We want a charcoal barrel grill on a wheeled cart for next spring, for families who cook for eight or so on a terrace and put the grill away afterwards. Plan on 20,000 a year. It will sell at about 150 euros, so everything in the carton has to come in near 45. The buyer puts it together at home with a screwdriver and a spanner.

They need at least 2,200 cm2 of grilling area, between 700 and 900 mm off the ground, with no gap over 20 mm for a sausage to fall through. The cook must be able to change the distance between coals and food by at least 40 mm without taking the food off, and to turn the fire up and down by its air. A fill is about 1.5 kg of charcoal. The lid should lift with one hand at under 30 N and stay open by itself. It has to take the lid thermometer we already buy: 52 mm dial, M8 boss. People also want to set down 5 kg on either side of the fire, 5 kg of bottles and tools in front, and a 10 kg bag of charcoal somewhere on the cart.

Cold and empty, one person wheels it over paths and door sills, through a 700 mm garden gate, lifting no more than 100 N. Keep it under 26 kg and no longer than 1.5 m, or it won't fit along a terrace wall. It mustn't tip on a 10 degree slope with the lid open. It will be left out in the rain, so water mustn't stand in it.

# The design

**What the brief loads and limits**

At about 23.5 kg the grill weighs 230 N. The set-down loads add 25 kg. The hardest case for the sheet isn't a plate of food but wheeling, when one end of the whole cart is lifted. Heat divides the pieces into three groups: those in the coals, those round the fire, and the cart. The open lid puts weight behind the legs, so its mass decides how the grill stands.

**Main choices**

| Question | Chosen | Alternative, and why it loses |
|---|---|---|
| Fire body | Lying drum, split into bowl and lid | A round kettle of 2,200 cm2 is 530 mm across and needs two large deep draws. The drum is rolled sheet with shallow ends. |
| Coal distance | Raise the charcoal pan | Raising the grates means lifting hot food, and two grates need two mechanisms. |
| Holding the lid open | Its own weight, past balance | A spring or stay adds parts beside the fire. |
| Moving the cart | Two wheels at one end, two plain feet | On four castors it pulls downhill with 230 × sin 10° = 40 N, held only by brakes the user must set. |
| Grate wire | Chrome-plated mild steel | Stainless lasts longer, but there is about 1.3 kg of wire in the grates and the 45 euro limit is tight. |

**Drum and grates**

The bowl has a radius of 188 mm and its ends stand 740 mm apart. Two loose grates cover 673 × 368 mm. Their 3.5 mm bars at 19.5 mm pitch leave gaps of 16 mm. They lie on ledges just under the rim, with the bars' tops at 792 mm. Two grates are easier to lift out for filling than one.

The bowl's shell is 0.8 mm sheet and the lid's 0.6 mm, to keep weight off the open lid. The bowl's ends are 2 mm because they carry the side shelves. Two 6 mm holes at the bowl's lowest line drain rain beyond the ends of the bottom shelf.

**A lid that stays where it is put**

The pivots sit at the rear corners and the lid turns 88 degrees. There its axis is 14 mm behind the pivots and nearly all of the dome lies behind that, so weight holds it on two silicone buffers. Lifting the 4.6 kg lid takes about 45 N × 177 / 436 mm = 18 N at the handle.

The warming rack hangs from two long screws in the lid's ends. It stays level as the lid turns and moves out of the cook's way.

**Moving the coals under the food**

The pan hangs on a wire loop at each end. Each loop has three rungs, 25 mm apart, and one rung rests in a pair of hooks on the bowl's end. The cook lifts the loop over a 5 mm lip, tilts it inward and drops the next rung in.

The loops rise between the grates and the bowl's ends, so the food stays put. On the lowest level there is 42 mm of room for a hook over the rim. Guides hold each loop to 2 mm front or back. Its legs clear the hooks by 6 mm a side, so the rung always finds both hooks.

**Air**

Each end of the bowl and of the lid has a disc damper with four openings. A 41 degree turn takes it from shut to about 2,200 mm2. A wave washer under the centre screw gives the friction that holds the setting. A chimney of 68 mm bore draws from the rear left of the lid.

**The cart, and lifting it by a shelf**

The axle runs across the short direction, so the grill rolls end on and meets the gate with its depth, not its length. The user lifts the far side shelf. The hand is 957 mm from the axle and the weight about 312 mm, so 230 × 312 / 957 = 75 N.

At the shelf's root that is 75 N × 275 mm over screws 52 mm apart: 397 N, or 198 N a screw. Hence the stout bowl ends, 25 mm washers and hemmed skirt edges to hold.

Legs of 40 × 20 × 1 mm tube are welded in pairs with two braces and a saddle. The bowl and the bottom shelf tie the pairs together. The shelf's 20 mm flanges alone would carry the 10 kg bag at 100 N × 584 / 8 over 200 mm3 = 37 MPa.

**Pieces, materials and processes at 20,000 a year**

| Pieces | Material and finish | Process, and what it asks |
|---|---|---|
| Bowl and lid shells | DC01, silicone paint | Pierce flat, roll, hem; holes clear of folds |
| Bowl and lid ends | DC01, silicone paint | Draw, trim, pierce; rounded corners |
| Charcoal pan | DC01 0.8 mm, enamel | Draw, trim, pierce; sloping sides |
| Hooks, guides, straps, cap | DC01; straps enamelled, the rest painted | Progressive die |
| Dampers | Stainless 304 | Progressive die |
| Shelves, tray | DC01, powder | Blank and fold; corner reliefs |
| Legs, braces, chimney | S235 tube; powder, chimney painted | Saw and weld; drill legs and braces; single straight cuts |
| Grates, rack, loops | S235 wire, chrome | Crop or bend, resistance weld; wires must cross and touch |
| Axle | S235 bar, black zinc | Saw, turn ends, slot one |
| Handle | Stainless 304 tube | Bend, weld in tapped feet |
| Wheels | HDPE | Blow mould in one piece |
| Grips, buffers | Silicone | Press mould |

**Bought parts**

These are the given thermometer in an 8.5 mm hole with a wing nut, rubber foot plugs moulded to order with a drain, a loose hook with a wooden grip, rivets, rivet nuts for the thin leg walls, weld nuts for the bottom shelf, whose threads are plugged while it is powdered, and M5 and M6 screws, nuts and washers. Those in the charcoal pan are unplated stainless, as plating would burn off.

**Order of assembly**

1. The factory welds and coats the leg pairs, bowl, lid, and bottom shelf with its nuts, and rivets the tray.
2. Screw the bottom shelf between the leg pairs; fit axle and wheels.
3. Screw the bowl to the saddles; fit its buffers and dampers.
4. Fit out the lid, set it on the bowl and fit the pivots.
5. Add side shelves and tray.
6. Lower in the pan, lay in the grates, hang the rack.

**Check against the brief**

- Grilling area: met, 2,470 cm2 against 2,200. Gaps: missed. They are 16 mm between the bars, but 368 - 336 = 32 mm from the last bar to the bowl's end, or 33.5 mm if both grates slide to the other end, against 20 mm. Each bowl end needs a fixed bar there, before and behind the loop's guides. The stops leave the grates 2 mm of play, which must be tried over a full fire. Height: met, 792 mm, between 700 and 900.
- Coal travel with food on: to be tested. The three levels give 50 mm, but the hook must lift, tilt and lower each loop.
- Charcoal: met; the pan holds about 6.2 litres level, some 1.5 kg at 0.25 kg a litre. At 0.2 kg a litre the other 1.3 litres heap about 8 mm high, and the grates leave 54 mm on the top level.
- Air control: to be tested. There is no gasket, and an estimated 1,000 mm2 of leakage means shut dampers slow the fire rather than kill it.
- Lid: met, 18 N against 30, and it stays open.
- Thermometer: met; its M8 boss goes through the 8.5 mm hole.
- Set-down loads: to be tested; estimates stay near 40 MPa or below.
- Length: met, 1,290 mm against 1,500. Gate: met, about 560 mm deep with the lid shut, against 700.
- Mass: not shown; about 23.5 kg by estimate is close to 26, and the hook, the end bars and the longer stance have still to be added up. Lift: met, 75 N empty, against 100. Paths and sills: to be tested on the 154 mm wheels.
- Slope: to be tested. Estimates give 12 degrees backward, and 11 with 1 kg on the rack. On a lengthwise slope of 10 degrees the plain feet need a friction of about 0.55 if they stand uphill of the wheels. Plastic plugs won't give that, so they are rubber, which must be tried on wet stone.
- Rain: met for the bowl and the tray, which have drains; to be tested for the legs, whose foot plugs each have a 4 mm hole. It opens into a groove across the sole, as the ground would close a plain hole.
- Home assembly: to be tested. The buyer fits screws and nuts and pushes on the buffers. The axle turns with its lock nuts, so one end needs a screwdriver slot. The bottom shelf's nuts are welded on, because they are centred only 8.5 mm from its front and rear flanges and an open spanner needs about 11 mm.
- Cost: not costed; the carton must be priced against 45 euros before release. Rolled shells, plated wire, one-piece wheels and a lid without springs serve it.
- Next spring: not shown; the makers' dates for press tools and moulds aren't in yet.

Trade-offs:

- A push of about 25 N at the open lid's handle lifts the front foot and front wheel, so the lid should be shut in wind. A safe stance with the lid open is missed: the rear foot and wheel must stand further back, and how far has to be worked out within the gate's 700 mm.
- Lifting the cart with a loaded bottom shelf might bring bowl ends of 1.5 mm to about 140 MPa, the least yield of DC01. They are 2 mm thick, for 0.5 kg more: 140 × (1.5 / 2)² = 79 MPa, or 83 MPa with 5% added for the heavier grill. The shelf should still be unloaded first. The ends' flanges stand 2 mm outside the shell, so the pivots sit 177 mm behind the drum's axis, where the open lid clears the flanges by 1.3 mm. At 176 mm it would be 0.4 mm. Play in the pivots can take 0.3 + 0.5 + 0.2 = 1.0 mm of the 1.3, so a closer bush has to be worked out.
- The lower damper grips may pass silicone's 220 °C and will age. Their heat has to be measured, and the levers lengthened if they do. Hands can't hold these or the bare loops, so the loose hook is packed with the grill to work both.
- Round food can roll off the low-sided rack, which needs higher sides and end wires.

**Tipping, rolling away and burnt hands**

The longer stance, the bars at the bowl's ends, the closer pivot bush, the axle's slot and the rack's higher sides and end wires aren't in the model that follows yet, and that holds up its release. So do the trials of the rubber feet on wet stone and of the hook on the loops and dampers. The hook isn't in the model yet either.

design.py (build123d, millimetres) builds the pieces and their assembly, and ends with product, the parts list, where each made piece names the folder of its shop programs. Part 1 of 2:

FILE: design.py
"""Charcoal barrel grill on a wheeled cart, with its lid open."""
from math import asin, cos, radians, sin, sqrt, tan

from build123d import *


LID_T, SHEET, STOUT, PLATE, SADDLE_T, HINGE_T = 0.6, 0.8, 1.5, 2, 2.5, 3  # stock thicknesses; bends have an inside radius of one thickness
HEM = 4  # flat of a folded edge
M5_HOLE, M6_HOLE, WASHER_T, M5_LOCK_H = 5.5, 6.6, 1.6, 6.2
PENNY_D, PENNY_T = 25, 1.5  # wide washers that spread a screw's load in thin sheet
SIDES = (-1, 1)

# Barrel
RIM = 794  # height of the bowl's rim
BOWL_X, BOWL_R, BOWL_LAP = 370, 188, 16  # half length, shell radius, flange of the ends
REAR_LIP, REAR_GAP = 5, 0.5  # the bowl's rear rim stands up inside the shut lid
LID_X, LID_R, LID_LAP = 383, BOWL_R + 2 * SHEET + REAR_GAP + LID_T, 11
LID_SEAT = LID_X - BOWL_X + 4
STRAIGHT = 8  # each half cylinder runs on straight to its rim
DRAW_R, DRAW_MAX = 3, 4.5  # outside radius of the drawn ends, in thicknesses, and the most that leaves the bowl's ends flat for ladders, hinge nuts and lid; the shells stop short of it
BOWL_Z = RIM - STRAIGHT  # axis of the bowl
DRAIN_X, DRAIN_D = 343, 6  # rain runs out beyond the pan and the bottom shelf
LID_CURL = 5.5  # outside radius of the lid's curled front edge
HINGE_Y, HINGE_DROP, OPEN = 177, 12, 88
LUG_W, LUG_L, LUG_LEAN = 22, 50, 18
BUSH_D, BUSH_WALL, BUSH_L = 10, 1.5, LID_X + PLATE + 1 - BOWL_X - HINGE_T  # the lid has 1 of play each way
STOP_ANGLE, STOP_W, STOP_L = 20, 24, 10  # tabs under the open lid's ends, from its lowest line
BUFFER_PAD, BUFFER_WALL = 12, 3  # silicone on these tabs; a lid let fall sinks 5 into it

# Dampers
BOWL_VENT, LID_VENT, LID_VENT_TURN = 87, 97, 22  # from the barrel's axis; the lid's openings stand askew
VENT_R0, VENT_R1 = 12, 43  # radii of the openings
VENT_ANGLE, DAMPER_ANGLE, DAMPER_R = 46, 38, 50  # width of the openings in the ends and in the discs
TAB_R, TAB_W, TAB_L, DAMPER_TURN = 36, 6, 4, 41  # a tab runs in one opening of the end, from shut to wide open
LEVER_W, LEVER_L, LEVER_RISE, LEVER_ROOT = 12, 24, 55, 4
GRIP_W, GRIP_T, GRIP_L, GRIP_DEEP = 20, 10, 24, 18  # so near the fire that they are set with the loose hook
LID_LEVERS, BOWL_LEVERS = (27, 25), (62, 22)  # as set, left and right, from straight down to the front
BARBS, BARB_L, BARB_DEEP = (3, 9), 4, 1  # on the levers, from the grip's mouth
WAVE = 0.7  # working height of a wave washer, set with its lock nut

# Lid fittings; angles count from the top of the shut lid to the front
HANDLE_X, HANDLE_H, HANDLE_D, HANDLE_WALL, HANDLE_R, HANDLE_ANGLE = 126, 66, 16, 1, 32, 74
FOOT_D, FOOT_T, SPIGOT_D, SPIGOT_L = 24, 3, HANDLE_D - 2 * HANDLE_WALL - 0.2, 8
GAUGE_ANGLE, GAUGE_HOLE = 35, 8.5
CHIMNEY_X, CHIMNEY_ANGLE, CHIMNEY_D, CHIMNEY_WALL = -267, -34.5, 70, 1
CHIMNEY_TOP = 315  # over the lid's axis
CHIMNEY_FOOT = LID_R - 8  # its mitred end, from the lid's axis
CHIMNEY_Y = -(LID_R - LID_T) * sin(radians(CHIMNEY_ANGLE))
FLANGE_W, FLANGE_ARC, FLANGE_BOLT = 100, 25, 20
CAP_R, CAP_PIVOT, CAP_LUG_W = 38, 21, 16  # swinging cap

# Grates and warming rack
LEDGE_Z, LEDGE_X, LEDGE_Y, LEDGE_LEG, LEDGE_STOP = RIM - 10, 337, 168, 18, 7  # the stops leave the grates 2 of play, so that no gap beside them passes 20
BARS, BAR_D, BAR_L, BAR_PITCH = 18, 3.5, 368, 19.5
ROD_D, ROD_L, ROD_Y, GRATE_X = 5, 336, 176, 168.5
RIBS, RIB_D, RIB_PITCH, RIB_FLOOR, RIB_SLOPE, RIB_ANGLE, RIB_R = 41, 3, 16, 43, 29, 38, 4.5
RAIL_D, RAIL_L = 4, 668
SET_DOWN = 0.04  # welded wires sink about 0.5 into each other, but are drawn nearly round and whole
HANGER_D, HANGER_Y, HANGER_ARM, HANGER_DROP, HANGER_R = 4, 38, 74, 50, 5
HANGER_X, RACK_PLAY = 342, 1

PAN_X, PAN_FLOOR, PAN_TOP, PAN_H, PAN_Z = 335, 75, 115, 50, 630  # on the lowest level
PAN_CORNER, PAN_R, PAN_RIM, PAN_RIM_R = 25, 5, 6, 3  # radii in plan and at the floor; flange and its radius
PAN_SLOT, PAN_SLOTS, PAN_PITCH, PAN_DROP = (8, 100), 12, 54, 16  # let go beside the hooks, the pan lands in the bowl
LEVELS, LEVEL_PITCH = 3, 25  # a rung for each
LIFT_D, LIFT_R, LIFT_X, LIFT_Y, LIFT_KNEE = 4, 6, 351, 52, 22  # wire loop
LIFT_TOP, RUNG_Z, RUNG_L, WIRE_ROOM = RIM + 44, RIM - 3, 2 * LIFT_Y - LIFT_D, LIFT_D / 2 + 0.3
LADDER_Y, LADDER_LIP, LADDER_L, LADDER_RAMP = LIFT_Y - 9, 5, 42, (3, 13)  # the hooks stand between the legs of a loop, 6 clear of each
GUIDE_PLAY, GUIDE_ROOM = 2, 2.5  # of the guides: beside a loop's legs, and to the pan's flange, which grows in the fire
GUIDE_Y, GUIDE_Z, GUIDE_L, GUIDE_FOOT = LIFT_Y + LIFT_D / 2 + GUIDE_PLAY, RIM - 70, 90, 18
GUIDE_EAR, GUIDE_FLARE, GUIDE_R = 24, 30, 12  # lead-in at each end
STRAP_X, STRAP_Z, STRAP_H, STRAP_BOLT = PAN_X + WIRE_ROOM, PAN_Z + 25.5, 20, 12.5  # pivot of the loops on the pan's ends
PAN_WASHER_D, PAN_WASHER_T = 15, 1  # spare the enamel under heads and nuts
UNHOOK, TILT = LADDER_LIP + 1, 4.5  # lift and tilt that free the rungs
TILT_BACK, TILT_END = 0.4, 18  # the loops meet the bowl's rim, and with the grates off the pan's flange

# Cart
LEG_W, LEG_D, LEG_WALL, LEG_R = 40, 20, 1, 2
LEG_X, LEG_Y, SHORT_LEG_Z, PLUG_HEAD, PLUG_DRAIN = 312, 164, 52, 5, 4
LEG_FACE = LEG_Y + LEG_D / 2
SLEEVE_L = LEG_W - LEG_WALL  # of the same tube as the hinge bushes
MITRE = 52  # the leg tops lie on the straight tails of the saddles
LEG_TOP = BOWL_Z - (BOWL_R + SADDLE_T) / cos(radians(MITRE)) + LEG_Y * tan(radians(MITRE))
SADDLE_TAIL, SADDLE_BOLT = 40, 35  # three screws, not in one line, hold each pair of legs square to the bowl
BRACE, BRACE_L, BRACE_Z, BRACE_VENT = 15, 2 * LEG_Y - LEG_D, (176, 493), 3
DECK_X, DECK_Z, DECK_H, DECK_BOLT = LEG_X - LEG_W / 2, 184, 20, 11  # bottom shelf
SHELF_L, SHELF_Y, SHELF_Z, SHELF_ROOT, SHELF_TIP = 275, 155, 778, 86, 30
SHELF_TAB, SHELF_LIP, SHELF_BOLT_Y, SHELF_BOLTS = 28, 18, 140, (18, 70)
SLOT_W, SLOT_L, SLOT_PITCH, SLOT_ROWS = 8, 30, 46, ((21.5, 6), (40, 5))
TRAY_X, TRAY_D, TRAY_Z, TRAY_BACK, TRAY_FRONT, TRAY_TAB = 333, 102, 586, 104, 33, 14
TRAY_BOLTS = (38, 86)
RIVET_D, RIVET_HOLE, RIVET_X, RIVET_Z = 2.5, 2.7, 324, (55, 93)
NUT_HOLE, NUT_HEAD = 9, 1.5  # M6 blind rivet nut
WHEEL_R, WHEEL_WALL, WHEEL_SIDE, HUB_H, HUB_SEAT, TREADS, SPOKES = 77, 2, 18, 20.5, 14, 44, 6
WHEEL_RIM, WHEEL_WEB, HUB_R, WHEEL_BORE, TREAD_R, TREAD_W, BLOW_HOLE = 44, 5, 16.5, 8.5, 61, 5.6, 3
WHEEL_Y = LEG_FACE + 0.5 + HUB_H
AXLE_D, AXLE_Y, AXLE_END, AXLE_RELIEF = 8, WHEEL_Y + HUB_SEAT + 0.5, 11, (4.6, 1.6)

UP = (Align.CENTER, Align.CENTER, Align.MIN)
DOWN = (Align.CENTER, Align.CENTER, Align.MAX)


def polar(r, angle):
    return Vector(r * cos(radians(angle)), r * sin(radians(angle)))


def at(origin, z, x=None):
    return Plane(origin, x_dir=x, z_dir=z).location


def on_barrel(x, angle, r):
    """A place on a barrel about X, with z pointing outward."""
    return Rot(angle, 0, 0) * Pos(x, 0, r)


# Places in the bowl and in the shut lid, about their axes; x runs along the barrel
BOWL_BOLTS = [on_barrel(s * LEG_X, 180 + k * SADDLE_BOLT, BOWL_R) for s in SIDES for k in (-1, 0, 1)]
HANDLE_FEET = [on_barrel(s * HANDLE_X, HANDLE_ANGLE, LID_R) for s in SIDES]
CHIMNEY_BOLTS = [on_barrel(CHIMNEY_X, CHIMNEY_ANGLE + k * FLANGE_BOLT, LID_R) for k in SIDES]
GAUGE = on_barrel(0, GAUGE_ANGLE, LID_R)
LID_AXIS = Vector(HINGE_Y, -HINGE_DROP) + Vector(-HINGE_Y, HINGE_DROP + STRAIGHT).rotate(Axis.Z, -OPEN)  # open: behind the bowl's axis, over its rim


def section(corners, t=SHEET, hems=(0, 0)):
    """Bent sheet seen end on, from the corners of its middle line; its ends may be hemmed to the left (1) or right (-1)."""
    with BuildSketch() as strip:
        with BuildLine():
            line = FilletPolyline(corners, radius=1.5 * t) if len(corners) > 2 else Line(corners)
            for end, side in enumerate(hems):
                if side:
                    tip, out = line @ end, (line % end) * (2 * end - 1)
                    across = (line % end).rotate(Axis.Z, 90) * side * t
                    ThreePointArc(tip, tip + out * t + across, tip + 2 * across)
                    Line(tip + 2 * across, tip + 2 * across - out * HEM)
        trace(line_width=t)
    return strip.sketch


def sector(r0, r1, start, end):
    with BuildSketch() as ring:
        with BuildLine():
            for r in (r0, r1):
                CenterArc((0, 0), r, start, end - start)
            for angle in (start, end):
                Line(polar(r0, angle), polar(r1, angle))
        make_face()
    return ring.sketch


def vents(angle, start=0):
    with BuildSketch() as openings:
        with PolarLocations(0, 4, start):
            add(sector(VENT_R0, VENT_R1, -angle / 2, angle / 2))
        fillet(openings.vertices(), 1.5)
    return openings.sketch


def bent(corners, d, r, wall=0):
    """Wire or tube along its corners."""
    with BuildPart() as wire:
        with BuildLine() as path:
            line = FilletPolyline(corners, radius=r)
        with BuildSketch(Plane(line @ 0, z_dir=line % 0)):
            Circle(d / 2)
            if wall:
                Circle(d / 2 - wall, mode=Mode.SUBTRACT)
        sweep(path=path.line)
    return wire.part


def rod(d, length):
    with BuildPart() as wire:
        Cylinder(d / 2, length)
    return wire.part


# ---- Barrel ----

def make_bowl_shell():
    y = BOWL_R - SHEET / 2
    with BuildPart() as shell:
        with BuildSketch(Plane.YZ):
            add(sector(BOWL_R - SHEET, BOWL_R, 180, 360))
        extrude(amount=BOWL_X - DRAW_MAX - 0.1, both=True)
        with BuildSketch(Plane.YZ):  # rims, hemmed to the rear
            for s, high in ((-1, STRAIGHT), (1, STRAIGHT + REAR_LIP)):
                add(section([(s * y, 0), (s * y, high - 1.5 * SHEET)], hems=(0, -1)))
        extrude(amount=BOWL_X - BOWL_LAP - 0.3, both=True)
        for places, d in ((BOWL_BOLTS, M6_HOLE), ([on_barrel(s * DRAIN_X, 180, BOWL_R) for s in SIDES], DRAIN_D)):
            with Locations(places):
                Cylinder(d / 2, 10, mode=Mode.SUBTRACT)
    return shell.part


def chimney_opening(play):
    """Where the upright chimney crosses the curved sheet, to be cut square to it."""
    r, tube = LID_R - LID_T - SHEET / 2, CHIMNEY_D / 2 + play
    rim = [(tube * cos(radians(a)), asin((CHIMNEY_Y + (tube + 0.4) * sin(radians(a))) / r) + radians(CHIMNEY_ANGLE)) for a in range(0, 360, 15)]
    with BuildPart() as opening:
        for high in (r - 15, r + 5):
            with BuildSketch(Plane(on_barrel(0, CHIMNEY_ANGLE, high))):
                with BuildLine():
                    Spline([(x, high * tan(angle)) for x, angle in rim], periodic=True)
                make_face()
        loft()
    return opening.part


def make_lid_shell():
    # Of thin sheet, so that the open lid weighs little behind the legs
    y, curl = LID_R - LID_T / 2, LID_CURL - STRAIGHT
    with BuildPart() as shell:
        with BuildSketch(Plane.YZ):
            add(sector(LID_R - LID_T, LID_R, 0, 180))
        extrude(amount=LID_X - DRAW_R * SHEET - 0.1, both=True)
        with BuildSketch(Plane.YZ):
            add(section([(-y, 0), (-y, curl)], LID_T))
            with Locations((LID_CURL - LID_R, curl)):  # closes on the bowl's front rim
                add(sector(LID_CURL - LID_T, LID_CURL, 180, 420))
            add(section([(y, 0), (y, 1 + 1.5 * LID_T - STRAIGHT)], LID_T, hems=(0, 1)))  # laps the bowl's rear rim
        extrude(amount=LID_X - LID_LAP - 0.3, both=True)
        with Locations((CHIMNEY_X, 0, 0)):
            add(chimney_opening(1.5), mode=Mode.SUBTRACT)
        for places, d in ((HANDLE_FEET, M6_HOLE), (CHIMNEY_BOLTS, M5_HOLE), ([GAUGE], GAUGE_HOLE)):
            with Locations(places):
                Cylinder(d / 2, 10, mode=Mode.SUBTRACT)
    return shell.part


def end_form(r, lap, t):
    """The outside of a drawn end, as a solid: a half disc whose flange laps over a shell of radius r."""
    r += t
    with BuildPart() as form:
        with BuildSketch():
            with BuildLine():
                CenterArc((0, 0), r, 180, 180)
                for s in SIDES:
                    CenterArc((s * (r - STRAIGHT), 0), STRAIGHT, 45 - 45 * s, 90)
                Line((STRAIGHT - r, STRAIGHT), (r - STRAIGHT, STRAIGHT))
            make_face()
        extrude(amount=lap, dir=(0, 0, 1))
        fillet(form.edges().group_by(Axis.Z)[0], min(DRAW_R * t, DRAW_MAX))
    return form.part


def drawn_end(r, lap, t, vent, turn=0, holes=()):
    with BuildPart() as end:
        add(end_form(r, lap, t))
        offset(amount=-t, openings=end.faces().sort_by(Axis.Z)[-1])
        with BuildSketch():
            with Locations((0, -vent)):
                add(vents(VENT_ANGLE, turn))
                Circle(M5_HOLE / 2)
            for hole in holes:
                with Locations(hole):
                    Circle(M6_HOLE / 2)
        extrude(amount=t, mode=Mode.SUBTRACT)
    return end.part


def make_bowl_end(side):
    # Of plate: it carries a side shelf, by which the cart is lifted
    shelf = [(s * SHELF_BOLT_Y, SHELF_Z - drop - BOWL_Z) for s in SIDES for drop in SHELF_BOLTS]
    return drawn_end(BOWL_R, BOWL_LAP, PLATE, BOWL_VENT, holes=[(-side * HINGE_Y, STRAIGHT - HINGE_DROP), *shelf])


def make_lid_end():
    with BuildPart() as end:
        add(drawn_end(LID_R, LID_SEAT, SHEET, LID_VENT, LID_VENT_TURN))
        with BuildSketch(Plane.XY.offset(LID_LAP)):  # trimmed narrower where it swings past the bowl's corner, and round the shell
            Circle(LID_R + STRAIGHT)
            with Locations((0, STRAIGHT)):
                Rectangle(2 * (HINGE_Y - HINGE_DROP), STRAIGHT, mode=Mode.SUBTRACT)
        extrude(amount=LID_SEAT, mode=Mode.SUBTRACT)
    return end.part


STOP_OUT, STOP_ALONG = polar(1, STOP_ANGLE - 90), polar(1, STOP_ANGLE)
STOP_FACE = LID_AXIS + STOP_OUT * (LID_R + SHEET + BUFFER_PAD)


def make_hinge_plate(side):
    # Backs the pivot on the bowl's end; its arm has a tab that stops the open lid under its end wall
    pivot, t = Vector(HINGE_Y, -HINGE_DROP), HINGE_T
    near, far = (STOP_FACE + STOP_OUT * 3 * t + STOP_ALONG * k * STOP_W / 2 for k in SIDES)
    front, back, throat, bottom = SHELF_Y + 3, BOWL_R - 1, -36, -70
    with BuildPart() as plate:
        with BuildSketch(Plane.XY.shift_origin(-pivot)) as outline:
            Polygon((front, -2), (front, bottom), (back + 45, bottom), far + STOP_OUT * 20, far, near, (back, throat), (back, -2), align=None)
            fillet(outline.vertices().sort_by_distance((back, -2))[0], 9)  # the lid's flange sweeps round it
            fillet([v for v in outline.vertices() if v.X == front or v.Y == throat or v.Y < near.Y - 1], 4)
            with Locations(pivot):
                Circle(M6_HOLE / 2, mode=Mode.SUBTRACT)
        extrude(amount=t / 2, both=True)
        with BuildSketch(Plane(STOP_FACE - pivot, x_dir=STOP_OUT, z_dir=STOP_ALONG)):
            add(section([(3 * t, 0), (t / 2, 0), (t / 2, -side * (1.5 * t + STOP_L))], t))
        extrude(amount=STOP_W / 2, both=True)
    return plate.part


def make_lid_buffer():
    """Its mouth is at z = 0, the tab's upper face at y = 0."""
    high = BUFFER_PAD + HINGE_T + BUFFER_WALL
    with BuildPart() as buffer:
        with BuildSketch():
            with Locations((0, BUFFER_PAD - high / 2)):
                RectangleRounded(STOP_W + 2 * BUFFER_WALL, high, 2)
        extrude(amount=STOP_L + 2, taper=1)
        with Locations((0, -HINGE_T / 2)):
            Box(STOP_W - 1, HINGE_T - 0.3, STOP_L, align=UP, mode=Mode.SUBTRACT)  # as moulded; it stretches over the tab
    return buffer.part


def make_hinge_lug():
    with BuildPart() as lug:
        with BuildSketch():
            SlotCenterPoint((LUG_L / 2, 0), (0, 0), LUG_W)
            Circle(BUSH_D / 2 + 0.2, mode=Mode.SUBTRACT)
        extrude(amount=PLATE)
    return lug.part


def bush(d, wall, length):
    with BuildPart() as tube:
        Cylinder(d / 2, length, align=DOWN)
        Hole(d / 2 - wall)
    return tube.part


def make_hinge_bush():
    return bush(BUSH_D, BUSH_WALL, BUSH_L)


def make_ledge():
    # Angle in the bowl on which the grates lie; its turned-up ends keep them clear of the loops
    r, top, x = BOWL_R - 1.5 * SHEET, LEDGE_Z - BOWL_Z - SHEET / 2, LEDGE_X + SHEET / 2
    with BuildPart() as ledge:
        with BuildSketch(Plane.YZ):
            add(section([(LEDGE_Y, top), *[(sqrt(r * r - z * z), z) for z in (top, top - LEDGE_LEG)]]))
        extrude(amount=LEDGE_X - 3, both=True)
        with BuildSketch(Plane.XZ.offset(-LEDGE_Y)):
            add(section([(-x, top + LEDGE_STOP), (-x, top), (x, top), (x, top + LEDGE_STOP)]))
        extrude(amount=LEDGE_Y - ROD_Y - ROD_D)
    return ledge.part


# ---- Dampers, chimney and handle ----

def disc_with_lever(r):
    root, edge = Vector(r + LEVER_ROOT, STOUT / 2), LEVER_W / 2
    with BuildPart() as disc:
        Cylinder(r, STOUT, align=UP)
        with BuildSketch(Plane.YZ):
            add(section([(r - 5, STOUT / 2), root, root + polar(LEVER_L, LEVER_RISE)], STOUT))
        extrude(amount=edge, both=True)
        with BuildSketch(Plane(lever_tip(r) * Rot(90, 0, 0))):
            for z in BARBS:
                Polygon((edge, z), (edge, z + BARB_L), (edge - BARB_DEEP, z + BARB_L), align=None)
            mirror(about=Plane.YZ)
        extrude(amount=STOUT, both=True, mode=Mode.SUBTRACT)
    return disc.part


def lever_tip(r):
    """Where a grip sits on the lever of a disc."""
    return Pos(0, r + LEVER_ROOT, STOUT / 2) * Rot(LEVER_RISE - 90, 0, 0) * Pos(0, 0, LEVER_L - GRIP_DEEP)


def make_damper():
    edge = Rot(0, 0, VENT_ANGLE / 2 - 90)  # shut, the tab lies on this edge of an opening
    with BuildPart() as damper:
        add(disc_with_lever(DAMPER_R))
        with BuildSketch():
            add(vents(DAMPER_ANGLE, 45))
            Circle(M5_HOLE / 2)
            with Locations(edge * Pos(TAB_R, 0)):  # relief
                Rectangle(TAB_W + 5, 5 * STOUT)
        extrude(amount=STOUT, mode=Mode.SUBTRACT)
        with BuildSketch(Plane(edge * Plane.YZ.offset(TAB_R).location)):
            add(section([(-3 * STOUT, STOUT / 2), (-STOUT / 2, STOUT / 2), (-STOUT / 2, -TAB_L)], STOUT))
        extrude(amount=TAB_W / 2, both=True)
    return damper.part


def make_grip():
    with BuildPart() as grip:
        with BuildSketch():
            RectangleRounded(GRIP_W, GRIP_T, 3)
        extrude(amount=GRIP_L, taper=1)
        fillet(grip.edges().group_by(Axis.Z)[-1], 2)
        Box(LEVER_W - 1, STOUT - 0.3, GRIP_DEEP, align=UP, mode=Mode.SUBTRACT)  # as moulded; it stretches over the lever and sinks behind its barbs
    return grip.part


def make_chimney():
    with BuildPart() as tube:
        Cylinder(CHIMNEY_D / 2, CHIMNEY_TOP, align=UP)
        Hole(CHIMNEY_D / 2 - CHIMNEY_WALL, depth=2 * CHIMNEY_TOP)
        split(bisect_by=Plane(Pos(0, -CHIMNEY_Y, 0) * on_barrel(0, CHIMNEY_ANGLE, CHIMNEY_FOOT)))
    return tube.part


def make_chimney_flange():
    middle = 90 + CHIMNEY_ANGLE
    with BuildPart() as flange:
        with BuildSketch(Plane.YZ):
            add(sector(LID_R - LID_T - SHEET, LID_R - LID_T, middle - FLANGE_ARC, middle + FLANGE_ARC))
        extrude(amount=FLANGE_W / 2, both=True)
        fillet(flange.edges().sort_by(SortBy.LENGTH)[:4], 8)
        add(chimney_opening(0.2), mode=Mode.SUBTRACT)
        with Locations([Pos(-CHIMNEY_X, 0, 0) * bolt for bolt in CHIMNEY_BOLTS]):
            Cylinder(M5_HOLE / 2, 10, mode=Mode.SUBTRACT)
    return flange.part

def make_cap_lug():
    # Angle in the chimney's mouth that carries the cap's pivot
    wall = CAP_PIVOT - sqrt((CHIMNEY_D / 2 - CHIMNEY_WALL) ** 2 - (CAP_LUG_W / 2) ** 2) + PLATE / 2
    with BuildPart() as lug:
        with BuildSketch(Plane.YZ):
            add(section([(CAP_LUG_W / 2, -PLATE / 2), (wall, -PLATE / 2), (wall, -22)], PLATE))
        extrude(amount=CAP_LUG_W / 2, both=True)
        Hole(M5_HOLE / 2)
    return lug.part


def make_chimney_cap():
    with BuildPart() as cap:
        add(disc_with_lever(CAP_R))
        with Locations((0, -CAP_PIVOT)):
            Hole(M5_HOLE / 2)
    return cap.part


HANDLE_PATH = [(-HANDLE_X, 0, 0), (-HANDLE_X, 0, HANDLE_H), (HANDLE_X, 0, HANDLE_H), (HANDLE_X, 0, 0)]


def make_handle():
    return bent(HANDLE_PATH, HANDLE_D, HANDLE_R, HANDLE_WALL)


def make_handle_foot():
    """Rosette whose spigot, tapped M6, stands in the handle's end."""
    with BuildPart() as foot:
        Cylinder(FOOT_D / 2, FOOT_T, align=UP)
        Cylinder(SPIGOT_D / 2, FOOT_T + SPIGOT_L, align=UP)
        fillet(foot.edges().filter_by(GeomType.CIRCLE).group_by(SortBy.RADIUS)[-1], 0.5)
        Hole(3)
    return foot.part

# ---- Wirework and charcoal pan ----

STRAP_BOLTS = [at((s * PAN_X, 0, STRAP_Z + k * STRAP_BOLT), (s, 0, 0)) for s in SIDES for k in SIDES]
RIB_TIP = Vector(RIB_FLOOR, 0) + polar(RIB_SLOPE, RIB_ANGLE)
RIB_PATH = [(0, -RIB_TIP.X, RIB_TIP.Y), (0, -RIB_FLOOR, 0), (0, RIB_FLOOR, 0), (0, RIB_TIP.X, RIB_TIP.Y)]
RAIL_AT = RIB_TIP - polar(4, RIB_ANGLE) + polar((RIB_D + RAIL_D) / 2 - SET_DOWN, RIB_ANGLE - 90)  # under the ribs' ends


def hanger_path():
    """A V whose bend lies on an M5 screw at the origin, with two arms that run under the ribs."""
    low, high = -HANGER_DROP, 0
    for _ in range(20):
        high = 2.5 + HANGER_D / 2 + HANGER_R * (Vector(HANGER_Y, high - low).length / HANGER_Y - 1)
    return [(-HANGER_ARM, -HANGER_Y, low), (0, -HANGER_Y, low), (0, 0, high), (0, HANGER_Y, low), (-HANGER_ARM, HANGER_Y, low)]


def lift_path():
    """A loop whose two toes turn under the strap, at the origin."""
    out = LIFT_X - STRAP_X
    leg = [(0, 2 * LIFT_D, 0), (0, LIFT_Y, 0), (out, LIFT_Y, LIFT_KNEE), (out, LIFT_Y, LIFT_TOP - STRAP_Z)]
    return [(x, -y, z) for x, y, z in leg] + leg[::-1]


def make_grate_bar():
    return rod(BAR_D, BAR_L)


def make_grate_rod():
    return rod(ROD_D, ROD_L)


def make_rack_rib():
    return bent(RIB_PATH, RIB_D, RIB_R)


def make_rack_rail():
    return rod(RAIL_D, RAIL_L)


def make_rack_hanger():
    return bent(hanger_path(), HANGER_D, HANGER_R)


def make_lift_loop():
    return bent(lift_path(), LIFT_D, LIFT_R)


def make_lift_rung():
    return rod(LIFT_D, RUNG_L)


def make_ladder():
    # Channel on the bowl's end with a hook for the rungs in each flange; a rising rung slides past its ramp; the hooks' floor is z = 0
    back, lip = BOWL_LAP - PLATE, BOWL_X - PLATE - LIFT_X + WIRE_ROOM
    tip = lip + PLATE
    with BuildPart() as ladder:
        with BuildSketch(Plane.XY.offset(LADDER_LIP)):
            add(section([(tip, -LADDER_Y), (PLATE / 2, -LADDER_Y), (PLATE / 2, LADDER_Y), (tip, LADDER_Y)], PLATE))
        extrude(amount=LADDER_LIP + LADDER_L, dir=(0, 0, -1))
        with BuildSketch(Plane.XZ):
            Polygon((0, -LADDER_L), (back, -LADDER_L), (back, -LADDER_RAMP[1]), (tip, -LADDER_RAMP[0]), (tip, LADDER_LIP), (lip, LADDER_LIP), (lip, 0), (0, 0), align=None)
        extrude(amount=2 * LADDER_Y, both=True, mode=Mode.INTERSECT)
    return ladder.part


def make_loop_guide():
    # Angle on the bowl's end (x = 0) along which a leg of the loop runs (y = 0); its flared, rounded ears lead loop and pan in
    mid, deep, relief = STOUT / 2, BOWL_X - PLATE - PAN_X - PAN_RIM - GUIDE_ROOM, 3 * STOUT
    ear = Vector(mid, GUIDE_L / 2) + polar(GUIDE_EAR, 90 - GUIDE_FLARE)
    with BuildPart() as guide:
        with BuildSketch(Plane.YZ.offset(relief)):
            add(section([(ear.X, -ear.Y), (mid, -GUIDE_L / 2), (mid, GUIDE_L / 2), (ear.X, ear.Y)], STOUT))
        extrude(amount=deep - relief)
        fillet(guide.edges().group_by(Axis.X)[-1].group_by(Axis.Y)[-1], GUIDE_R)
        with BuildSketch():
            add(section([(mid, GUIDE_FOOT), (mid, mid), (relief, mid)], STOUT))
        extrude(amount=GUIDE_L / 2 - relief, both=True)
    return guide.part


def pan_form(t=0):
    """The pan's outside (t = 0) or inside (t = SHEET), hanging from a slab."""
    slope = (PAN_TOP - PAN_FLOOR) / PAN_H
    floor, top = (PAN_FLOOR + slope * z - t * sqrt(1 + slope ** 2) for z in (t, PAN_H + 5))
    with BuildPart() as form:
        with BuildSketch(Plane.YZ):
            Polygon((-floor, t), (floor, t), (top, PAN_H + 5), (-top, PAN_H + 5), align=None)
        extrude(amount=PAN_X - t, both=True)
        fillet(form.edges().filter_by(lambda edge: t + 1 < edge.center().Z < PAN_H), PAN_CORNER - t)
        fillet(form.edges().group_by(Axis.Z)[0], PAN_R - t)
        with Locations((0, 0, PAN_H - SHEET + t)):
            Box(2 * PAN_X + 140, 2 * PAN_TOP + 100, 20, align=UP)
        fillet(form.faces().filter_by(Axis.Z).sort_by(Axis.Z)[1].inner_wires()[0].edges(), PAN_RIM_R + t)
    return form.part


def make_charcoal_pan():
    with BuildPart() as pan:
        with BuildSketch():
            RectangleRounded(2 * (PAN_X + PAN_RIM), 2 * (PAN_TOP + PAN_RIM), PAN_CORNER + PAN_RIM)
        extrude(amount=PAN_H)
        add(pan_form(), mode=Mode.INTERSECT)
        add(pan_form(SHEET), mode=Mode.SUBTRACT)
        with BuildSketch():  # air comes up and ash falls through
            with GridLocations(PAN_PITCH, 0, PAN_SLOTS, 1):
                RectangleRounded(*PAN_SLOT, 2)
        extrude(amount=SHEET, mode=Mode.SUBTRACT)
        with Locations([Pos(0, 0, -PAN_Z) * bolt for bolt in STRAP_BOLTS]):
            Cylinder(M5_HOLE / 2, 4 * SHEET, mode=Mode.SUBTRACT)
    return pan.part


def make_loop_strap():
    """Hat section, screwed to the pan's end over the toes of a loop."""
    foot, crown = SHEET / 2 - WIRE_ROOM, SHEET / 2 + WIRE_ROOM
    with BuildPart() as strap:
        with BuildSketch(Plane.XZ):
            add(section([(foot, -STRAP_H), (foot, -crown), (crown, -crown), (crown, crown), (foot, crown), (foot, STRAP_H)]))
        extrude(amount=LIFT_Y - LIFT_R + 1, both=True)
        with BuildSketch(Plane.YZ):
            with Locations([(0, k * STRAP_BOLT) for k in SIDES]):
                Circle(M5_HOLE / 2)
        extrude(amount=-WIRE_ROOM, mode=Mode.SUBTRACT)
    return strap.part


# ---- Cart ----

def make_leg(foot, front):
    """The outer face is -y; a short leg carries the axle, a front leg the tray."""
    with BuildPart() as leg:
        with BuildSketch(Plane.XY.offset(foot)):
            RectangleRounded(LEG_W, LEG_D, LEG_R)
            RectangleRounded(LEG_W - 2 * LEG_WALL, LEG_D - 2 * LEG_WALL, LEG_R - LEG_WALL, mode=Mode.SUBTRACT)
        extrude(amount=RIM)
        split(bisect_by=Plane(Pos(0, 0, LEG_TOP) * Rot(-MITRE, 0, 0)), keep=Keep.BOTTOM)
        for start, way, d, depth in leg_holes(foot, front):
            with Locations(at(start, way)):
                Cylinder(d / 2, depth, align=UP, mode=Mode.SUBTRACT)
    return leg.part


def leg_holes(foot, front):
    inner = 1 if front == (foot == PLUG_HEAD) else -1  # the side of the bottom shelf
    holes = [((s * LEG_W / 2, 0, DECK_Z - DECK_BOLT), (-s, 0, 0), d, 2 * LEG_WALL) for s, d in ((inner, M6_HOLE), (-inner, BUSH_D + 0.4))]
    if foot == SHORT_LEG_Z:
        holes += [((0, -LEG_D / 2, WHEEL_R), (0, 1, 0), AXLE_D + 0.3, LEG_D)]
    if front:
        holes += [((0, -LEG_D / 2, TRAY_Z + z), (0, 1, 0), NUT_HOLE, 2 * LEG_WALL) for z in TRAY_BOLTS]
    return holes


def make_leg_sleeve():
    # Goes in from outside on its screw, and clamps the leg's inner wall to the shelf
    return bush(BUSH_D, BUSH_WALL, SLEEVE_L)


def make_brace():
    with BuildPart() as brace:
        with BuildSketch(Plane.XZ):
            RectangleRounded(BRACE, BRACE, LEG_R)
            RectangleRounded(BRACE - 2 * LEG_WALL, BRACE - 2 * LEG_WALL, LEG_R - LEG_WALL, mode=Mode.SUBTRACT)
        extrude(amount=BRACE_L / 2, both=True)
        Cylinder(BRACE_VENT / 2, BRACE, align=DOWN, mode=Mode.SUBTRACT)  # vent for welding
    return brace.part


def make_saddle():
    """Strap between two leg tops, in which the bowl lies."""
    with BuildPart() as saddle:
        with BuildSketch(Plane.YZ):
            with BuildLine():
                arc = CenterArc((0, 0), BOWL_R + SADDLE_T / 2, 270 - MITRE, 2 * MITRE)
                Line(arc @ 0, arc @ 0 - (arc % 0) * SADDLE_TAIL)
                Line(arc @ 1, arc @ 1 + (arc % 1) * SADDLE_TAIL)
            trace(line_width=SADDLE_T)
        extrude(amount=LEG_W / 2, both=True)
        with Locations([Pos(LEG_X, 0, 0) * bolt for bolt in BOWL_BOLTS[:3]]):
            Cylinder(M6_HOLE / 2, 10, mode=Mode.SUBTRACT)
    return saddle.part


def channel(half, drop, t=SHEET):
    """Section of a panel at z = 0 with both edges folded down."""
    mid = half - t / 2
    return section([(-mid, -drop), (-mid, -t / 2), (mid, -t / 2), (mid, -drop)], t)


def make_bottom_shelf():
    # Of stout sheet: its flanges hold the legs against racking
    with BuildPart() as shelf:
        for plane, half, long in ((Plane.YZ, LEG_FACE, DECK_X), (Plane.XZ, DECK_X, LEG_FACE)):
            with BuildSketch(plane):
                add(channel(half, DECK_H, STOUT))
            extrude(amount=long - 2 * STOUT, both=True)
        with BuildSketch(Plane.YZ):
            with Locations([(s * LEG_Y, -DECK_BOLT) for s in SIDES]):
                Circle(M6_HOLE / 2)
        extrude(amount=DECK_X, both=True, mode=Mode.SUBTRACT)
    return shelf.part


def make_side_shelf():
    """The bowl's end is at x = 0."""
    mid, y = SHEET / 2, SHELF_Y - SHEET / 2
    root, tip = Vector(12, 0, -SHELF_ROOT), Vector(SHELF_L, 0, -SHELF_TIP)
    with BuildPart() as shelf:
        with BuildSketch(Plane.YZ.offset(SHELF_L / 2)):  # top and skirts
            add(channel(SHELF_Y, SHELF_ROOT))
        extrude(amount=SHELF_L / 2 - 2 * SHEET, both=True)
        with BuildSketch(Plane.XZ):
            Polygon((root.X, root.Z), (tip.X, root.Z), (tip.X, tip.Z), align=None)
        extrude(amount=SHELF_Y, both=True, mode=Mode.SUBTRACT)
        with BuildSketch(Plane((root + tip) / 2, x_dir=(0, 1, 0), z_dir=tip - root)):  # the cart is lifted by these edges, so they are hemmed
            for s in SIDES:
                add(section([(s * y, HEM), (s * y, 0)], hems=(0, -s)))
        extrude(amount=(tip - root).length / 2 - HEM, both=True)
        for x, drop, half, hem in ((SHELF_L - mid, SHELF_TIP - SHEET, SHELF_Y - 4 * SHEET, -1), (mid, SHELF_LIP, SHELF_Y - SHELF_TAB - 2, 0)):  # outer and inner edge
            with BuildSketch(Plane.XZ):
                add(section([(SHELF_L / 2, -mid), (x, -mid), (x, -drop)], hems=(0, hem)))
            extrude(amount=half, both=True)
        with BuildSketch(Plane.XY.offset(-SHELF_ROOT)):  # tabs that lie on the bowl's end
            for s in SIDES:
                add(section([(5, s * y), (mid, s * y), (mid, s * (SHELF_Y - SHELF_TAB))]))
        extrude(amount=SHELF_ROOT - 5, dir=(0, 0, 1))
        with BuildSketch(Plane.YZ):
            with Locations([(s * SHELF_BOLT_Y, -drop) for s in SIDES for drop in SHELF_BOLTS]):
                Circle(M6_HOLE / 2)
        extrude(amount=SHEET, mode=Mode.SUBTRACT)
        with BuildSketch():
            for x, count in SLOT_ROWS:
                with Locations((x, 0)), GridLocations(0, SLOT_PITCH, 1, count):
                    RectangleRounded(SLOT_W, SLOT_L, 2)
        extrude(amount=-SHEET, mode=Mode.SUBTRACT)
    return shelf.part


def make_tray():
    """Its back is at y = 0, its underside at z = 0."""
    mid, front = SHEET / 2, SHEET / 2 - TRAY_D
    with BuildPart() as tray:
        with BuildSketch(Plane.YZ):
            add(section([(front, TRAY_FRONT - 3 * mid), (front, mid), (-mid, mid), (-mid, TRAY_BACK - 3 * mid)], hems=(1, 1)))
        extrude(amount=TRAY_X - 1, both=True)
        with BuildSketch(Plane.XZ):
            with Locations([(s * LEG_X, z) for s in SIDES for z in TRAY_BOLTS]):
                Circle(M6_HOLE / 2)
        extrude(amount=SHEET, mode=Mode.SUBTRACT)
        with BuildSketch():  # drain slots
            with Locations((0, -14)), GridLocations(143, 0, 5, 1):
                SlotOverall(46, 8)
        extrude(amount=SHEET, mode=Mode.SUBTRACT)
        with Locations([rivet for s in SIDES for rivet in tray_rivets(s)]):
            Cylinder(RIVET_HOLE / 2, 4 * SHEET, mode=Mode.SUBTRACT)
    return tray.part


def tray_rivets(side):
    return [at((side * RIVET_X, -2 * SHEET, z), (0, -1, 0)) for z in RIVET_Z] + [Pos(side * RIVET_X, -0.8 * TRAY_D, 2 * SHEET)]


def make_tray_end(side):
    x, tab, flat = side * (TRAY_X - SHEET / 2), side * (TRAY_X - TRAY_TAB), 3 * SHEET
    top = TRAY_BACK - HEM - 2 * SHEET
    with BuildPart() as end:
        with BuildSketch(Plane.YZ.offset(x)):
            Polygon((-flat, flat), (-flat, top), (-10, top), (-TRAY_D, TRAY_FRONT), (-TRAY_D, flat), align=None)
        extrude(amount=SHEET / 2, both=True)
        with BuildSketch(Plane.XY.offset(2 * flat)):  # tab on the back wall
            add(section([(x, -5), (x, -flat / 2), (tab, -flat / 2)]))
        extrude(amount=top - 2 * flat, dir=(0, 0, 1))
        with BuildSketch(Plane.XZ.offset(2 * flat)):  # tab on the floor
            add(section([(x, 5), (x, flat / 2), (tab, flat / 2)]))
        extrude(amount=TRAY_D - 3 * flat, dir=(0, -1, 0))
        with Locations(tray_rivets(side)):
            Cylinder(RIVET_HOLE / 2, 4 * SHEET, mode=Mode.SUBTRACT)
    return end.part


def wheel_form(w=0):
    """Half of the wheel's outside (w = 0), or of the air in it (w = WHEEL_WALL)."""
    crown, side, bore, rim = WHEEL_R - 2, WHEEL_SIDE, WHEEL_BORE / 2, WHEEL_RIM
    with BuildSketch() as profile:  # middle rib, tyre with its bead, web, and the hub with its recess
        Polygon((crown + 1, -5), (crown + 1, 2), (crown, 3), (crown - 0.5, side), (rim + 5, side), (rim + 4, side - 1), (rim, side - 1), (rim - 6, WHEEL_WEB),
                (HUB_R + 4, WHEEL_WEB), (HUB_R, HUB_H), (HUB_R - 5, HUB_H), (8, HUB_SEAT), (bore, HUB_SEAT), (bore, -5), align=None)
        for corner, r in (((crown, side), 10), ((rim, side), 3), ((rim - 6, WHEEL_WEB), 3), ((HUB_R + 4, WHEEL_WEB), 3), ((HUB_R, HUB_H), 3), ((HUB_R - 5, HUB_H), 3)):
            fillet(profile.vertices().sort_by_distance(corner)[0], r)
    with BuildPart() as tread:
        with BuildSketch(Plane.XZ) as rib:
            Polygon((TREAD_R + 4, 0), (WHEEL_R - w, 0), (WHEEL_R - w - 0.5, side + 1.2 - w), (TREAD_R + 1 + w / 2, side + 1.2 - w), (TREAD_R - 2 + w / 2, side - w - 1), align=None)
            fillet(rib.vertices().sort_by_distance((WHEEL_R, side))[0], 11 - w)
        extrude(amount=TREAD_W / 2 - 0.68 * w, both=True)
        chamfer([e for e in tread.edges() if e.center().Y and e.center().Z and e.center().X > TREAD_R + 3], 0.9)
    with BuildPart() as spoke:
        with BuildSketch(Plane.YZ.offset(HUB_R - 4)) as hump:
            half, high = 8 - w, 14 - w
            Polygon((-half, 0), (half, 0), (half - 2, high), (2 - half, high), align=None)
            fillet(hump.vertices().group_by(Axis.Y)[-1], half - 2.5)
        extrude(amount=rim - HUB_R + 8)
    with BuildPart() as form:
        with BuildSketch(Plane.XZ):
            add(profile.sketch)
            if w:
                offset(amount=-w)
            split(bisect_by=Plane.ZX)
        revolve(axis=Axis.Z)
        with PolarLocations(0, SPOKES):
            add(spoke.part)
        fillet([e for e in form.edges(Select.NEW) if e.center().Z > 1], 1 + w)
        with PolarLocations(0, TREADS):
            add(tread.part)
        with BuildSketch(Plane.YZ.offset(crown - 4)):  # pip where the blow needle went in
            Circle(BLOW_HOLE / 2 + WHEEL_WALL - 0.85 * w)
            split(bisect_by=Plane.ZX)
        extrude(amount=6 + w)
    return form.part


def make_wheel():
    with BuildPart() as wheel:
        add(wheel_form())
        add(wheel_form(WHEEL_WALL), mode=Mode.SUBTRACT)
        mirror(about=Plane.XY)
    return wheel.part


def make_axle():
    """Ends M6; the washers seat on the shoulders and leave the wheels free."""
    d, wide = AXLE_RELIEF
    with BuildPart() as axle:
        with BuildSketch(Plane.XZ):
            Polygon((0, 0), (AXLE_D / 2, 0), (AXLE_D / 2, AXLE_Y), (d / 2, AXLE_Y), (d / 2, AXLE_Y + wide), (3, AXLE_Y + wide),
                    (3, AXLE_Y + AXLE_END - 0.7), (2.3, AXLE_Y + AXLE_END), (0, AXLE_Y + AXLE_END), align=None)
        revolve(axis=Axis.Z)
        mirror(about=Plane.XY)
    return axle.part


# ---- Bought parts ----

def make_screw(d, length):
    """ISO 7045 pan head screw."""
    head, high = {5: (9.5, 3.7), 6: (12, 4.6)}[d]
    with BuildPart() as screw:
        Cylinder(head / 2, high, align=UP)
        fillet(screw.edges().group_by(Axis.Z)[-1], high / 2)
        Cylinder(d / 2, length, align=DOWN)
        with BuildSketch(Plane.XY.offset(high)):
            Rectangle(head / 2, 1.2)
            Rectangle(1.2, head / 2)
        extrude(amount=-high / 2, mode=Mode.SUBTRACT)
    return screw.part


def make_nut(d, flats, high, flange=0, flange_t=0):
    """Hexagon nut, plain or with a flange."""
    with BuildPart() as nut:
        with BuildSketch():
            RegularPolygon(flats / 2, 6, major_radius=False)
        extrude(amount=high)
        if flange:
            Cylinder(flange / 2, flange_t, align=UP)
        Hole(d / 2)
    return nut.part


def make_weld_nut():
    """Square weld nut M6; its projections melt into the sheet."""
    with BuildPart() as nut:
        Box(10, 10, 5, align=UP)
        Hole(3)
    return nut.part


def make_washer(bore, d, thick):
    # The wave washers are drawn flat as well
    with BuildPart() as washer:
        Cylinder(d / 2, thick, align=UP)
        Hole(bore / 2)
    return washer.part


def make_rivet_nut():
    # Its knurl and the bulge that it sets behind the wall are left off
    with BuildPart() as nut:
        Cylinder(6.5, NUT_HEAD, align=UP)
        Cylinder(4.45, 14, align=DOWN)
        with Locations((0, 0, NUT_HEAD)):
            CounterBoreHole(3, 3.6, 9)
    return nut.part


def make_rivet():
    with BuildPart() as rivet:
        Cylinder(RIVET_D / 2, 2 * SHEET, align=DOWN)
        with BuildSketch(Plane.XZ):
            with BuildLine():
                Polyline((0, 1.5), (0, 0), (2.2, 0))
                RadiusArc((0, 1.5), (2.2, 0), 2.4)
            make_face()
        mirror(revolve(axis=Axis.Z), about=Plane.XY.offset(-SHEET))
    return rivet.part


def make_tube_plug():
    with BuildPart() as plug:
        with BuildSketch():
            RectangleRounded(LEG_W, LEG_D, LEG_R)
        extrude(amount=PLUG_HEAD)
        fillet(plug.edges().group_by(Axis.Z)[-1], 1.5)
        with BuildSketch(*[Plane.XY.offset(-2.8 * n) for n in range(1, 5)]):  # ribs, as squeezed in the tube
            RectangleRounded(LEG_W - 2 * LEG_WALL, LEG_D - 2 * LEG_WALL, LEG_R - LEG_WALL)
            offset(amount=0.04)
        extrude(amount=0.9)
        for inset, mode in ((LEG_WALL + 1.2, Mode.ADD), (LEG_WALL + 2.8, Mode.SUBTRACT)):
            Box(LEG_W - 2 * inset, LEG_D - 2 * inset, 13, align=DOWN, mode=mode)
        Hole(PLUG_DRAIN / 2)
        with Locations((0, 0, PLUG_HEAD)):  # groove across the sole, so that the ground can't close the drain
            Box(PLUG_DRAIN + 2, 2 * LEG_D, PLUG_DRAIN, mode=Mode.SUBTRACT)
    return plug.part


def make_wing_nut():
    with BuildPart() as nut:
        Cone(6.75, 5.5, 5.5, align=UP)
        with BuildSketch(Plane.XZ) as wings:
            Polygon((4.4, 0.8), (9.3, 1.4), (15.5, 9.6), (15.5, 16), (10.5, 16), (5.5, 5.2), (4.4, 5.2), align=None)
            fillet(wings.vertices().filter_by_position(Axis.Y, 9, 17), 2)
            mirror(about=Plane.YZ)
        extrude(amount=1.5, both=True)
        Hole(4)
    return nut.part


def make_thermometer():
    with BuildPart() as gauge:
        Cylinder(26, 12, align=UP)  # dial
        fillet(gauge.edges().group_by(Axis.Z)[-1], 3)
        Cylinder(4, 14, align=DOWN)
        Cylinder(2, 38, align=DOWN)
    return gauge.part


if __name__ == "__main__":
    X, Y, Z = Vector(1, 0, 0), Vector(0, 1, 0), Vector(0, 0, 1)
    OVER, ABOUT = Rot(180, 0, 0), {-1: Rot(0, 0, 180), 1: Rot(0, 0, 0)}
    BOWL = Pos(0, 0, BOWL_Z)
    LID = Pos(0, LID_AXIS.X, RIM + LID_AXIS.Y) * Rot(-OPEN, 0, 0)
    TRAY = Pos(0, -LEG_FACE - NUT_HEAD, TRAY_Z)
    CHIMNEY = LID * Pos(CHIMNEY_X, CHIMNEY_Y, 0)
    CAP = CHIMNEY * Pos(0, 0, CHIMNEY_TOP)
    CAP_AXIS = CAP * Pos(0, -CAP_PIVOT, 0)
    RACK = Pos((LID * Pos(0, 0, LID_VENT)).position)
    BASKET = RACK * Pos(0, 0, (HANGER_D + RIB_D) / 2 - SET_DOWN - HANGER_DROP)

    def lift(places, z):
        return [place * Pos(0, 0, z) for place in places]

    def behind(places, grip):
        """Where the nuts of these screws sit."""
        return [place * OVER for place in lift(places, -grip)]

    legs = [Pos(s * LEG_X, k * LEG_Y, 0) * ABOUT[-k] for s in SIDES for k in SIDES]
    plugs = [leg * Pos(0, 0, z) * OVER for leg, z in zip(legs, (PLUG_HEAD, PLUG_HEAD, SHORT_LEG_Z, SHORT_LEG_Z))]
    rivet_nuts = [at((s * LEG_X, -LEG_FACE, TRAY_Z + z), -Y) for s in SIDES for z in TRAY_BOLTS]
    tray_screws = lift(rivet_nuts, NUT_HEAD + SHEET)
    rivets = [TRAY * rivet for s in SIDES for rivet in tray_rivets(s)]
    deck_screws = [at((s * (LEG_X + LEG_W / 2), k * LEG_Y, DECK_Z - DECK_BOLT), s * X) for s in SIDES for k in SIDES]
    wheels = [at((LEG_X, k * WHEEL_Y, WHEEL_R), k * Y, X) for k in SIDES]
    axle_washers = lift(wheels, AXLE_Y - WHEEL_Y)
    bowl_screws = behind([BOWL * bolt for bolt in BOWL_BOLTS], SHEET)
    shelf_seats = [at((s * (BOWL_X - PLATE), k * SHELF_BOLT_Y, SHELF_Z - drop), -s * X) for s in SIDES for k in SIDES for drop in SHELF_BOLTS]
    hinge_plates = [at((s * (BOWL_X + HINGE_T / 2), HINGE_Y, RIM - HINGE_DROP), X, Y) for s in SIDES]
    buffers = [at((s * (BOWL_X + 2 * HINGE_T), STOP_FACE.X, RIM + STOP_FACE.Y), s * X, s * Y.rotate(Axis.X, STOP_ANGLE)) for s in SIDES]
    bushes = [at((s * (BOWL_X + HINGE_T + BUSH_L), HINGE_Y, RIM - HINGE_DROP), s * X) for s in SIDES]
    hinge_screws = lift(bushes, WASHER_T)

    handle_feet = [LID * foot for foot in HANDLE_FEET]
    pennies = shelf_seats + behind(handle_feet, LID_R - sqrt((LID_R - LID_T) ** 2 - (PENNY_D / 2) ** 2)) + behind(shelf_seats, PLATE + SHEET)
    shelf_screws, handle_screws = lift(pennies[:8], PENNY_T), lift(pennies[8:10], PENNY_T)
    chimney_screws = [LID * bolt for bolt in CHIMNEY_BOLTS]
    dampers = [at((s * x, *centre), s * X, -s * Vector(0, cos(radians(a)), -sin(radians(a))))
               for x, centre, angles in ((BOWL_X, (0, BOWL_Z - BOWL_VENT), BOWL_LEVERS), (LID_X, tuple(RACK.position)[1:], LID_LEVERS)) for s, a in zip(SIDES, angles)]
    grips = [disc * lever_tip(DAMPER_R) for disc in dampers] + [CAP * lever_tip(CAP_R)]
    waves = lift([*dampers, CAP_AXIS], STOUT)
    pivot_screws = lift(waves, WAVE)
    weld_nuts = behind(deck_screws, LEG_W + STOUT)
    m6_nuts = behind(bowl_screws, SHEET + SADDLE_T) + lift(pennies[10:], PENNY_T) + behind(bushes, BUSH_L + HINGE_T + PLATE)
    rack_nuts = [RACK * at((s * (HANGER_X + HANGER_D / 2 + RACK_PLAY + M5_LOCK_H), 0, 0), -s * X) for s in SIDES]  # run on flange first; the crown stops the hanger
    pivot_nuts = behind(dampers[:2], PLATE) + behind(dampers[2:], SHEET) + behind([CAP_AXIS], PLATE)
    chimney_nuts = behind(chimney_screws, LID_T + SHEET)
    grates = [Pos(s * GRATE_X, 0, LEDGE_Z + ROD_D / 2) for s in SIDES]
    loops = [ABOUT[s] * Pos(STRAP_X, 0, STRAP_Z) for s in SIDES]
    strap_washers = lift(STRAP_BOLTS, SHEET) + behind(STRAP_BOLTS, SHEET)
    strap_screws, strap_nuts = lift(strap_washers[:4], PAN_WASHER_T), lift(strap_washers[4:], PAN_WASHER_T)

    m6x12, m5x12, bar, rod_, rib = make_screw(6, 12), make_screw(5, 12), make_grate_bar(), make_grate_rod(), make_rack_rib()

    def copies(piece, places):
        return [place * piece for place in places]

    assembly = Compound(children=[
        legs[0] * make_leg(PLUG_HEAD, True),  # Long front leg-1
        legs[1] * make_leg(PLUG_HEAD, False),  # Long rear leg-1
        legs[2] * make_leg(SHORT_LEG_Z, True),  # Short front leg-1
        legs[3] * make_leg(SHORT_LEG_Z, False),  # Short rear leg-1
        *copies(make_brace(), [Pos(s * LEG_X, 0, z) for s in SIDES for z in BRACE_Z]),  # Brace
        *copies(make_saddle(), [Pos(s * LEG_X, 0, BOWL_Z) for s in SIDES]),  # Saddle
        *copies(make_tube_plug(), plugs),  # Tube plug
        *copies(make_rivet_nut(), rivet_nuts),  # Rivet nut
        *copies(make_leg_sleeve(), deck_screws),  # Leg sleeve
        Pos(0, 0, DECK_Z) * make_bottom_shelf(),  # Bottom shelf-1
        *copies(make_weld_nut(), weld_nuts),  # Weld nut M6
        at((LEG_X, 0, WHEEL_R), Y) * make_axle(),  # Axle-1
        *copies(make_wheel(), wheels),  # Wheel
        *copies(make_washer(6.4, 12, WASHER_T), axle_washers),  # Axle washer
        *copies(make_nut(6, 10, 7.3, 14.2, 1.1), lift(axle_washers, WASHER_T)),  # Lock nut M6
        BOWL * make_bowl_shell(),  # Bowl shell-1
        at((-BOWL_X, 0, BOWL_Z), X, Y) * make_bowl_end(-1),  # Left bowl end-1
        at((BOWL_X, 0, BOWL_Z), -X, -Y) * make_bowl_end(1),  # Right bowl end-1
        *copies(make_ledge(), [BOWL * ABOUT[k] for k in SIDES]),  # Ledge
        *copies(make_ladder(), [ABOUT[-s] * Pos(PLATE - BOWL_X, 0, RUNG_Z - LIFT_D / 2) for s in SIDES]),  # Ladder
        *copies(make_loop_guide(), [at((s * (BOWL_X - PLATE), k * GUIDE_Y, GUIDE_Z), -s * k * Z, -s * X) for s in SIDES for k in SIDES]),  # Loop guide
        hinge_plates[0] * make_hinge_plate(-1),  # Left hinge plate-1
        hinge_plates[1] * make_hinge_plate(1),  # Right hinge plate-1
        *copies(make_lid_buffer(), buffers),  # Lid buffer
        *copies(make_hinge_bush(), bushes),  # Hinge bush
        *copies(make_washer(6.4, 18, WASHER_T), bushes),  # Hinge washer
        *copies(make_washer(6.4, PENNY_D, PENNY_T), pennies),  # Penny washer
        *copies(make_side_shelf(), [ABOUT[s] * Pos(BOWL_X, 0, SHELF_Z) for s in SIDES]),  # Side shelf
        TRAY * make_tray(),  # Tray-1
        TRAY * make_tray_end(-1),  # Left tray end-1
        TRAY * make_tray_end(1),  # Right tray end-1
        *copies(make_rivet(), rivets),  # Rivet
        LID * make_lid_shell(),  # Lid shell-1
        *copies(make_lid_end(), [LID * at((s * LID_X, 0, 0), -s * X, s * Y) for s in SIDES]),  # Lid end
        *copies(make_hinge_lug(), [LID * at((s * LID_X, HINGE_Y, -STRAIGHT - HINGE_DROP), s * X, Z.rotate(Axis.X, LUG_LEAN)) for s in SIDES]),  # Hinge lug
        LID * on_barrel(0, HANDLE_ANGLE, LID_R + FOOT_T) * make_handle(),  # Handle-1
        *copies(make_handle_foot(), handle_feet),  # Handle foot
        LID * GAUGE * make_thermometer(),  # Thermometer-1
        LID * GAUGE * Pos(0, 0, -LID_T - 0.1) * Rot(180, 0, -25) * make_wing_nut(),  # Wing nut-1
        CHIMNEY * make_chimney(),  # Chimney-1
        LID * Pos(CHIMNEY_X, 0, 0) * make_chimney_flange(),  # Chimney flange-1
        CAP_AXIS * make_cap_lug(),  # Cap lug-1
        CAP * make_chimney_cap(),  # Chimney cap-1
        *copies(make_damper(), dampers),  # Damper
        *copies(make_grip(), grips),  # Grip
        *copies(make_washer(5.3, 10, 0.5), waves),  # Wave washer
        *copies(m5x12, [*pivot_screws[:2], pivot_screws[4], *chimney_screws]),  # Screw M5x12
        *copies(make_screw(5, 60), pivot_screws[2:4]),  # Screw M5x60
        *copies(m6x12, bowl_screws + handle_screws),  # Screw M6x12
        *copies(make_screw(6, 16), tray_screws + shelf_screws),  # Screw M6x16
        *copies(make_screw(6, 30), hinge_screws),  # Screw M6x30
        *copies(make_screw(6, 50), deck_screws),  # Screw M6x50
        *copies(make_nut(5, 8, M5_LOCK_H, 11.8, 1), pivot_nuts + rack_nuts),  # Lock nut M5
        *copies(make_nut(5, 8, 5, 11.8, 1), chimney_nuts),  # Nut M5
        *copies(make_nut(6, 10, 6, 14.2, 1.1), m6_nuts),  # Nut M6
        Pos(0, 0, PAN_Z) * make_charcoal_pan(),  # Charcoal pan-1
        *copies(make_loop_strap(), loops),  # Loop strap
        *copies(make_washer(5.3, PAN_WASHER_D, PAN_WASHER_T), strap_washers),  # Pan washer
        *copies(m5x12, strap_screws),  # Pan screw
        *copies(make_nut(5, 8, 4.7), strap_nuts),  # Pan nut
        *copies(make_lift_loop(), loops),  # Lift loop
        *copies(make_lift_rung(), [at((s * LIFT_X, 0, RUNG_Z - n * LEVEL_PITCH), Y) for s in SIDES for n in range(LEVELS)]),  # Lift rung
        *copies(rod_, [grate * at((0, k * ROD_Y, 0), X) for grate in grates for k in (-1, 0, 1)]),  # Grate rod
        *copies(bar, [grate * at(((i - (BARS - 1) / 2) * BAR_PITCH, 0, (ROD_D + BAR_D) / 2 - SET_DOWN), Y) for grate in grates for i in range(BARS)]),  # Grate bar
        *copies(make_rack_hanger(), [RACK * ABOUT[s] * Pos(HANGER_X, 0, 0) for s in SIDES]),  # Rack hanger
        *copies(make_rack_rail(), [BASKET * at((0, k * RAIL_AT.X, RAIL_AT.Y), X) for k in SIDES]),  # Rack rail
        *copies(rib, [BASKET * Pos((i - (RIBS - 1) / 2) * RIB_PITCH, 0, 0) for i in range(RIBS)]),  # Rack rib
    ])

    # ---- The product ----

    def named(name, *numbers):
        return [f"{name}-{n}" for n in numbers]
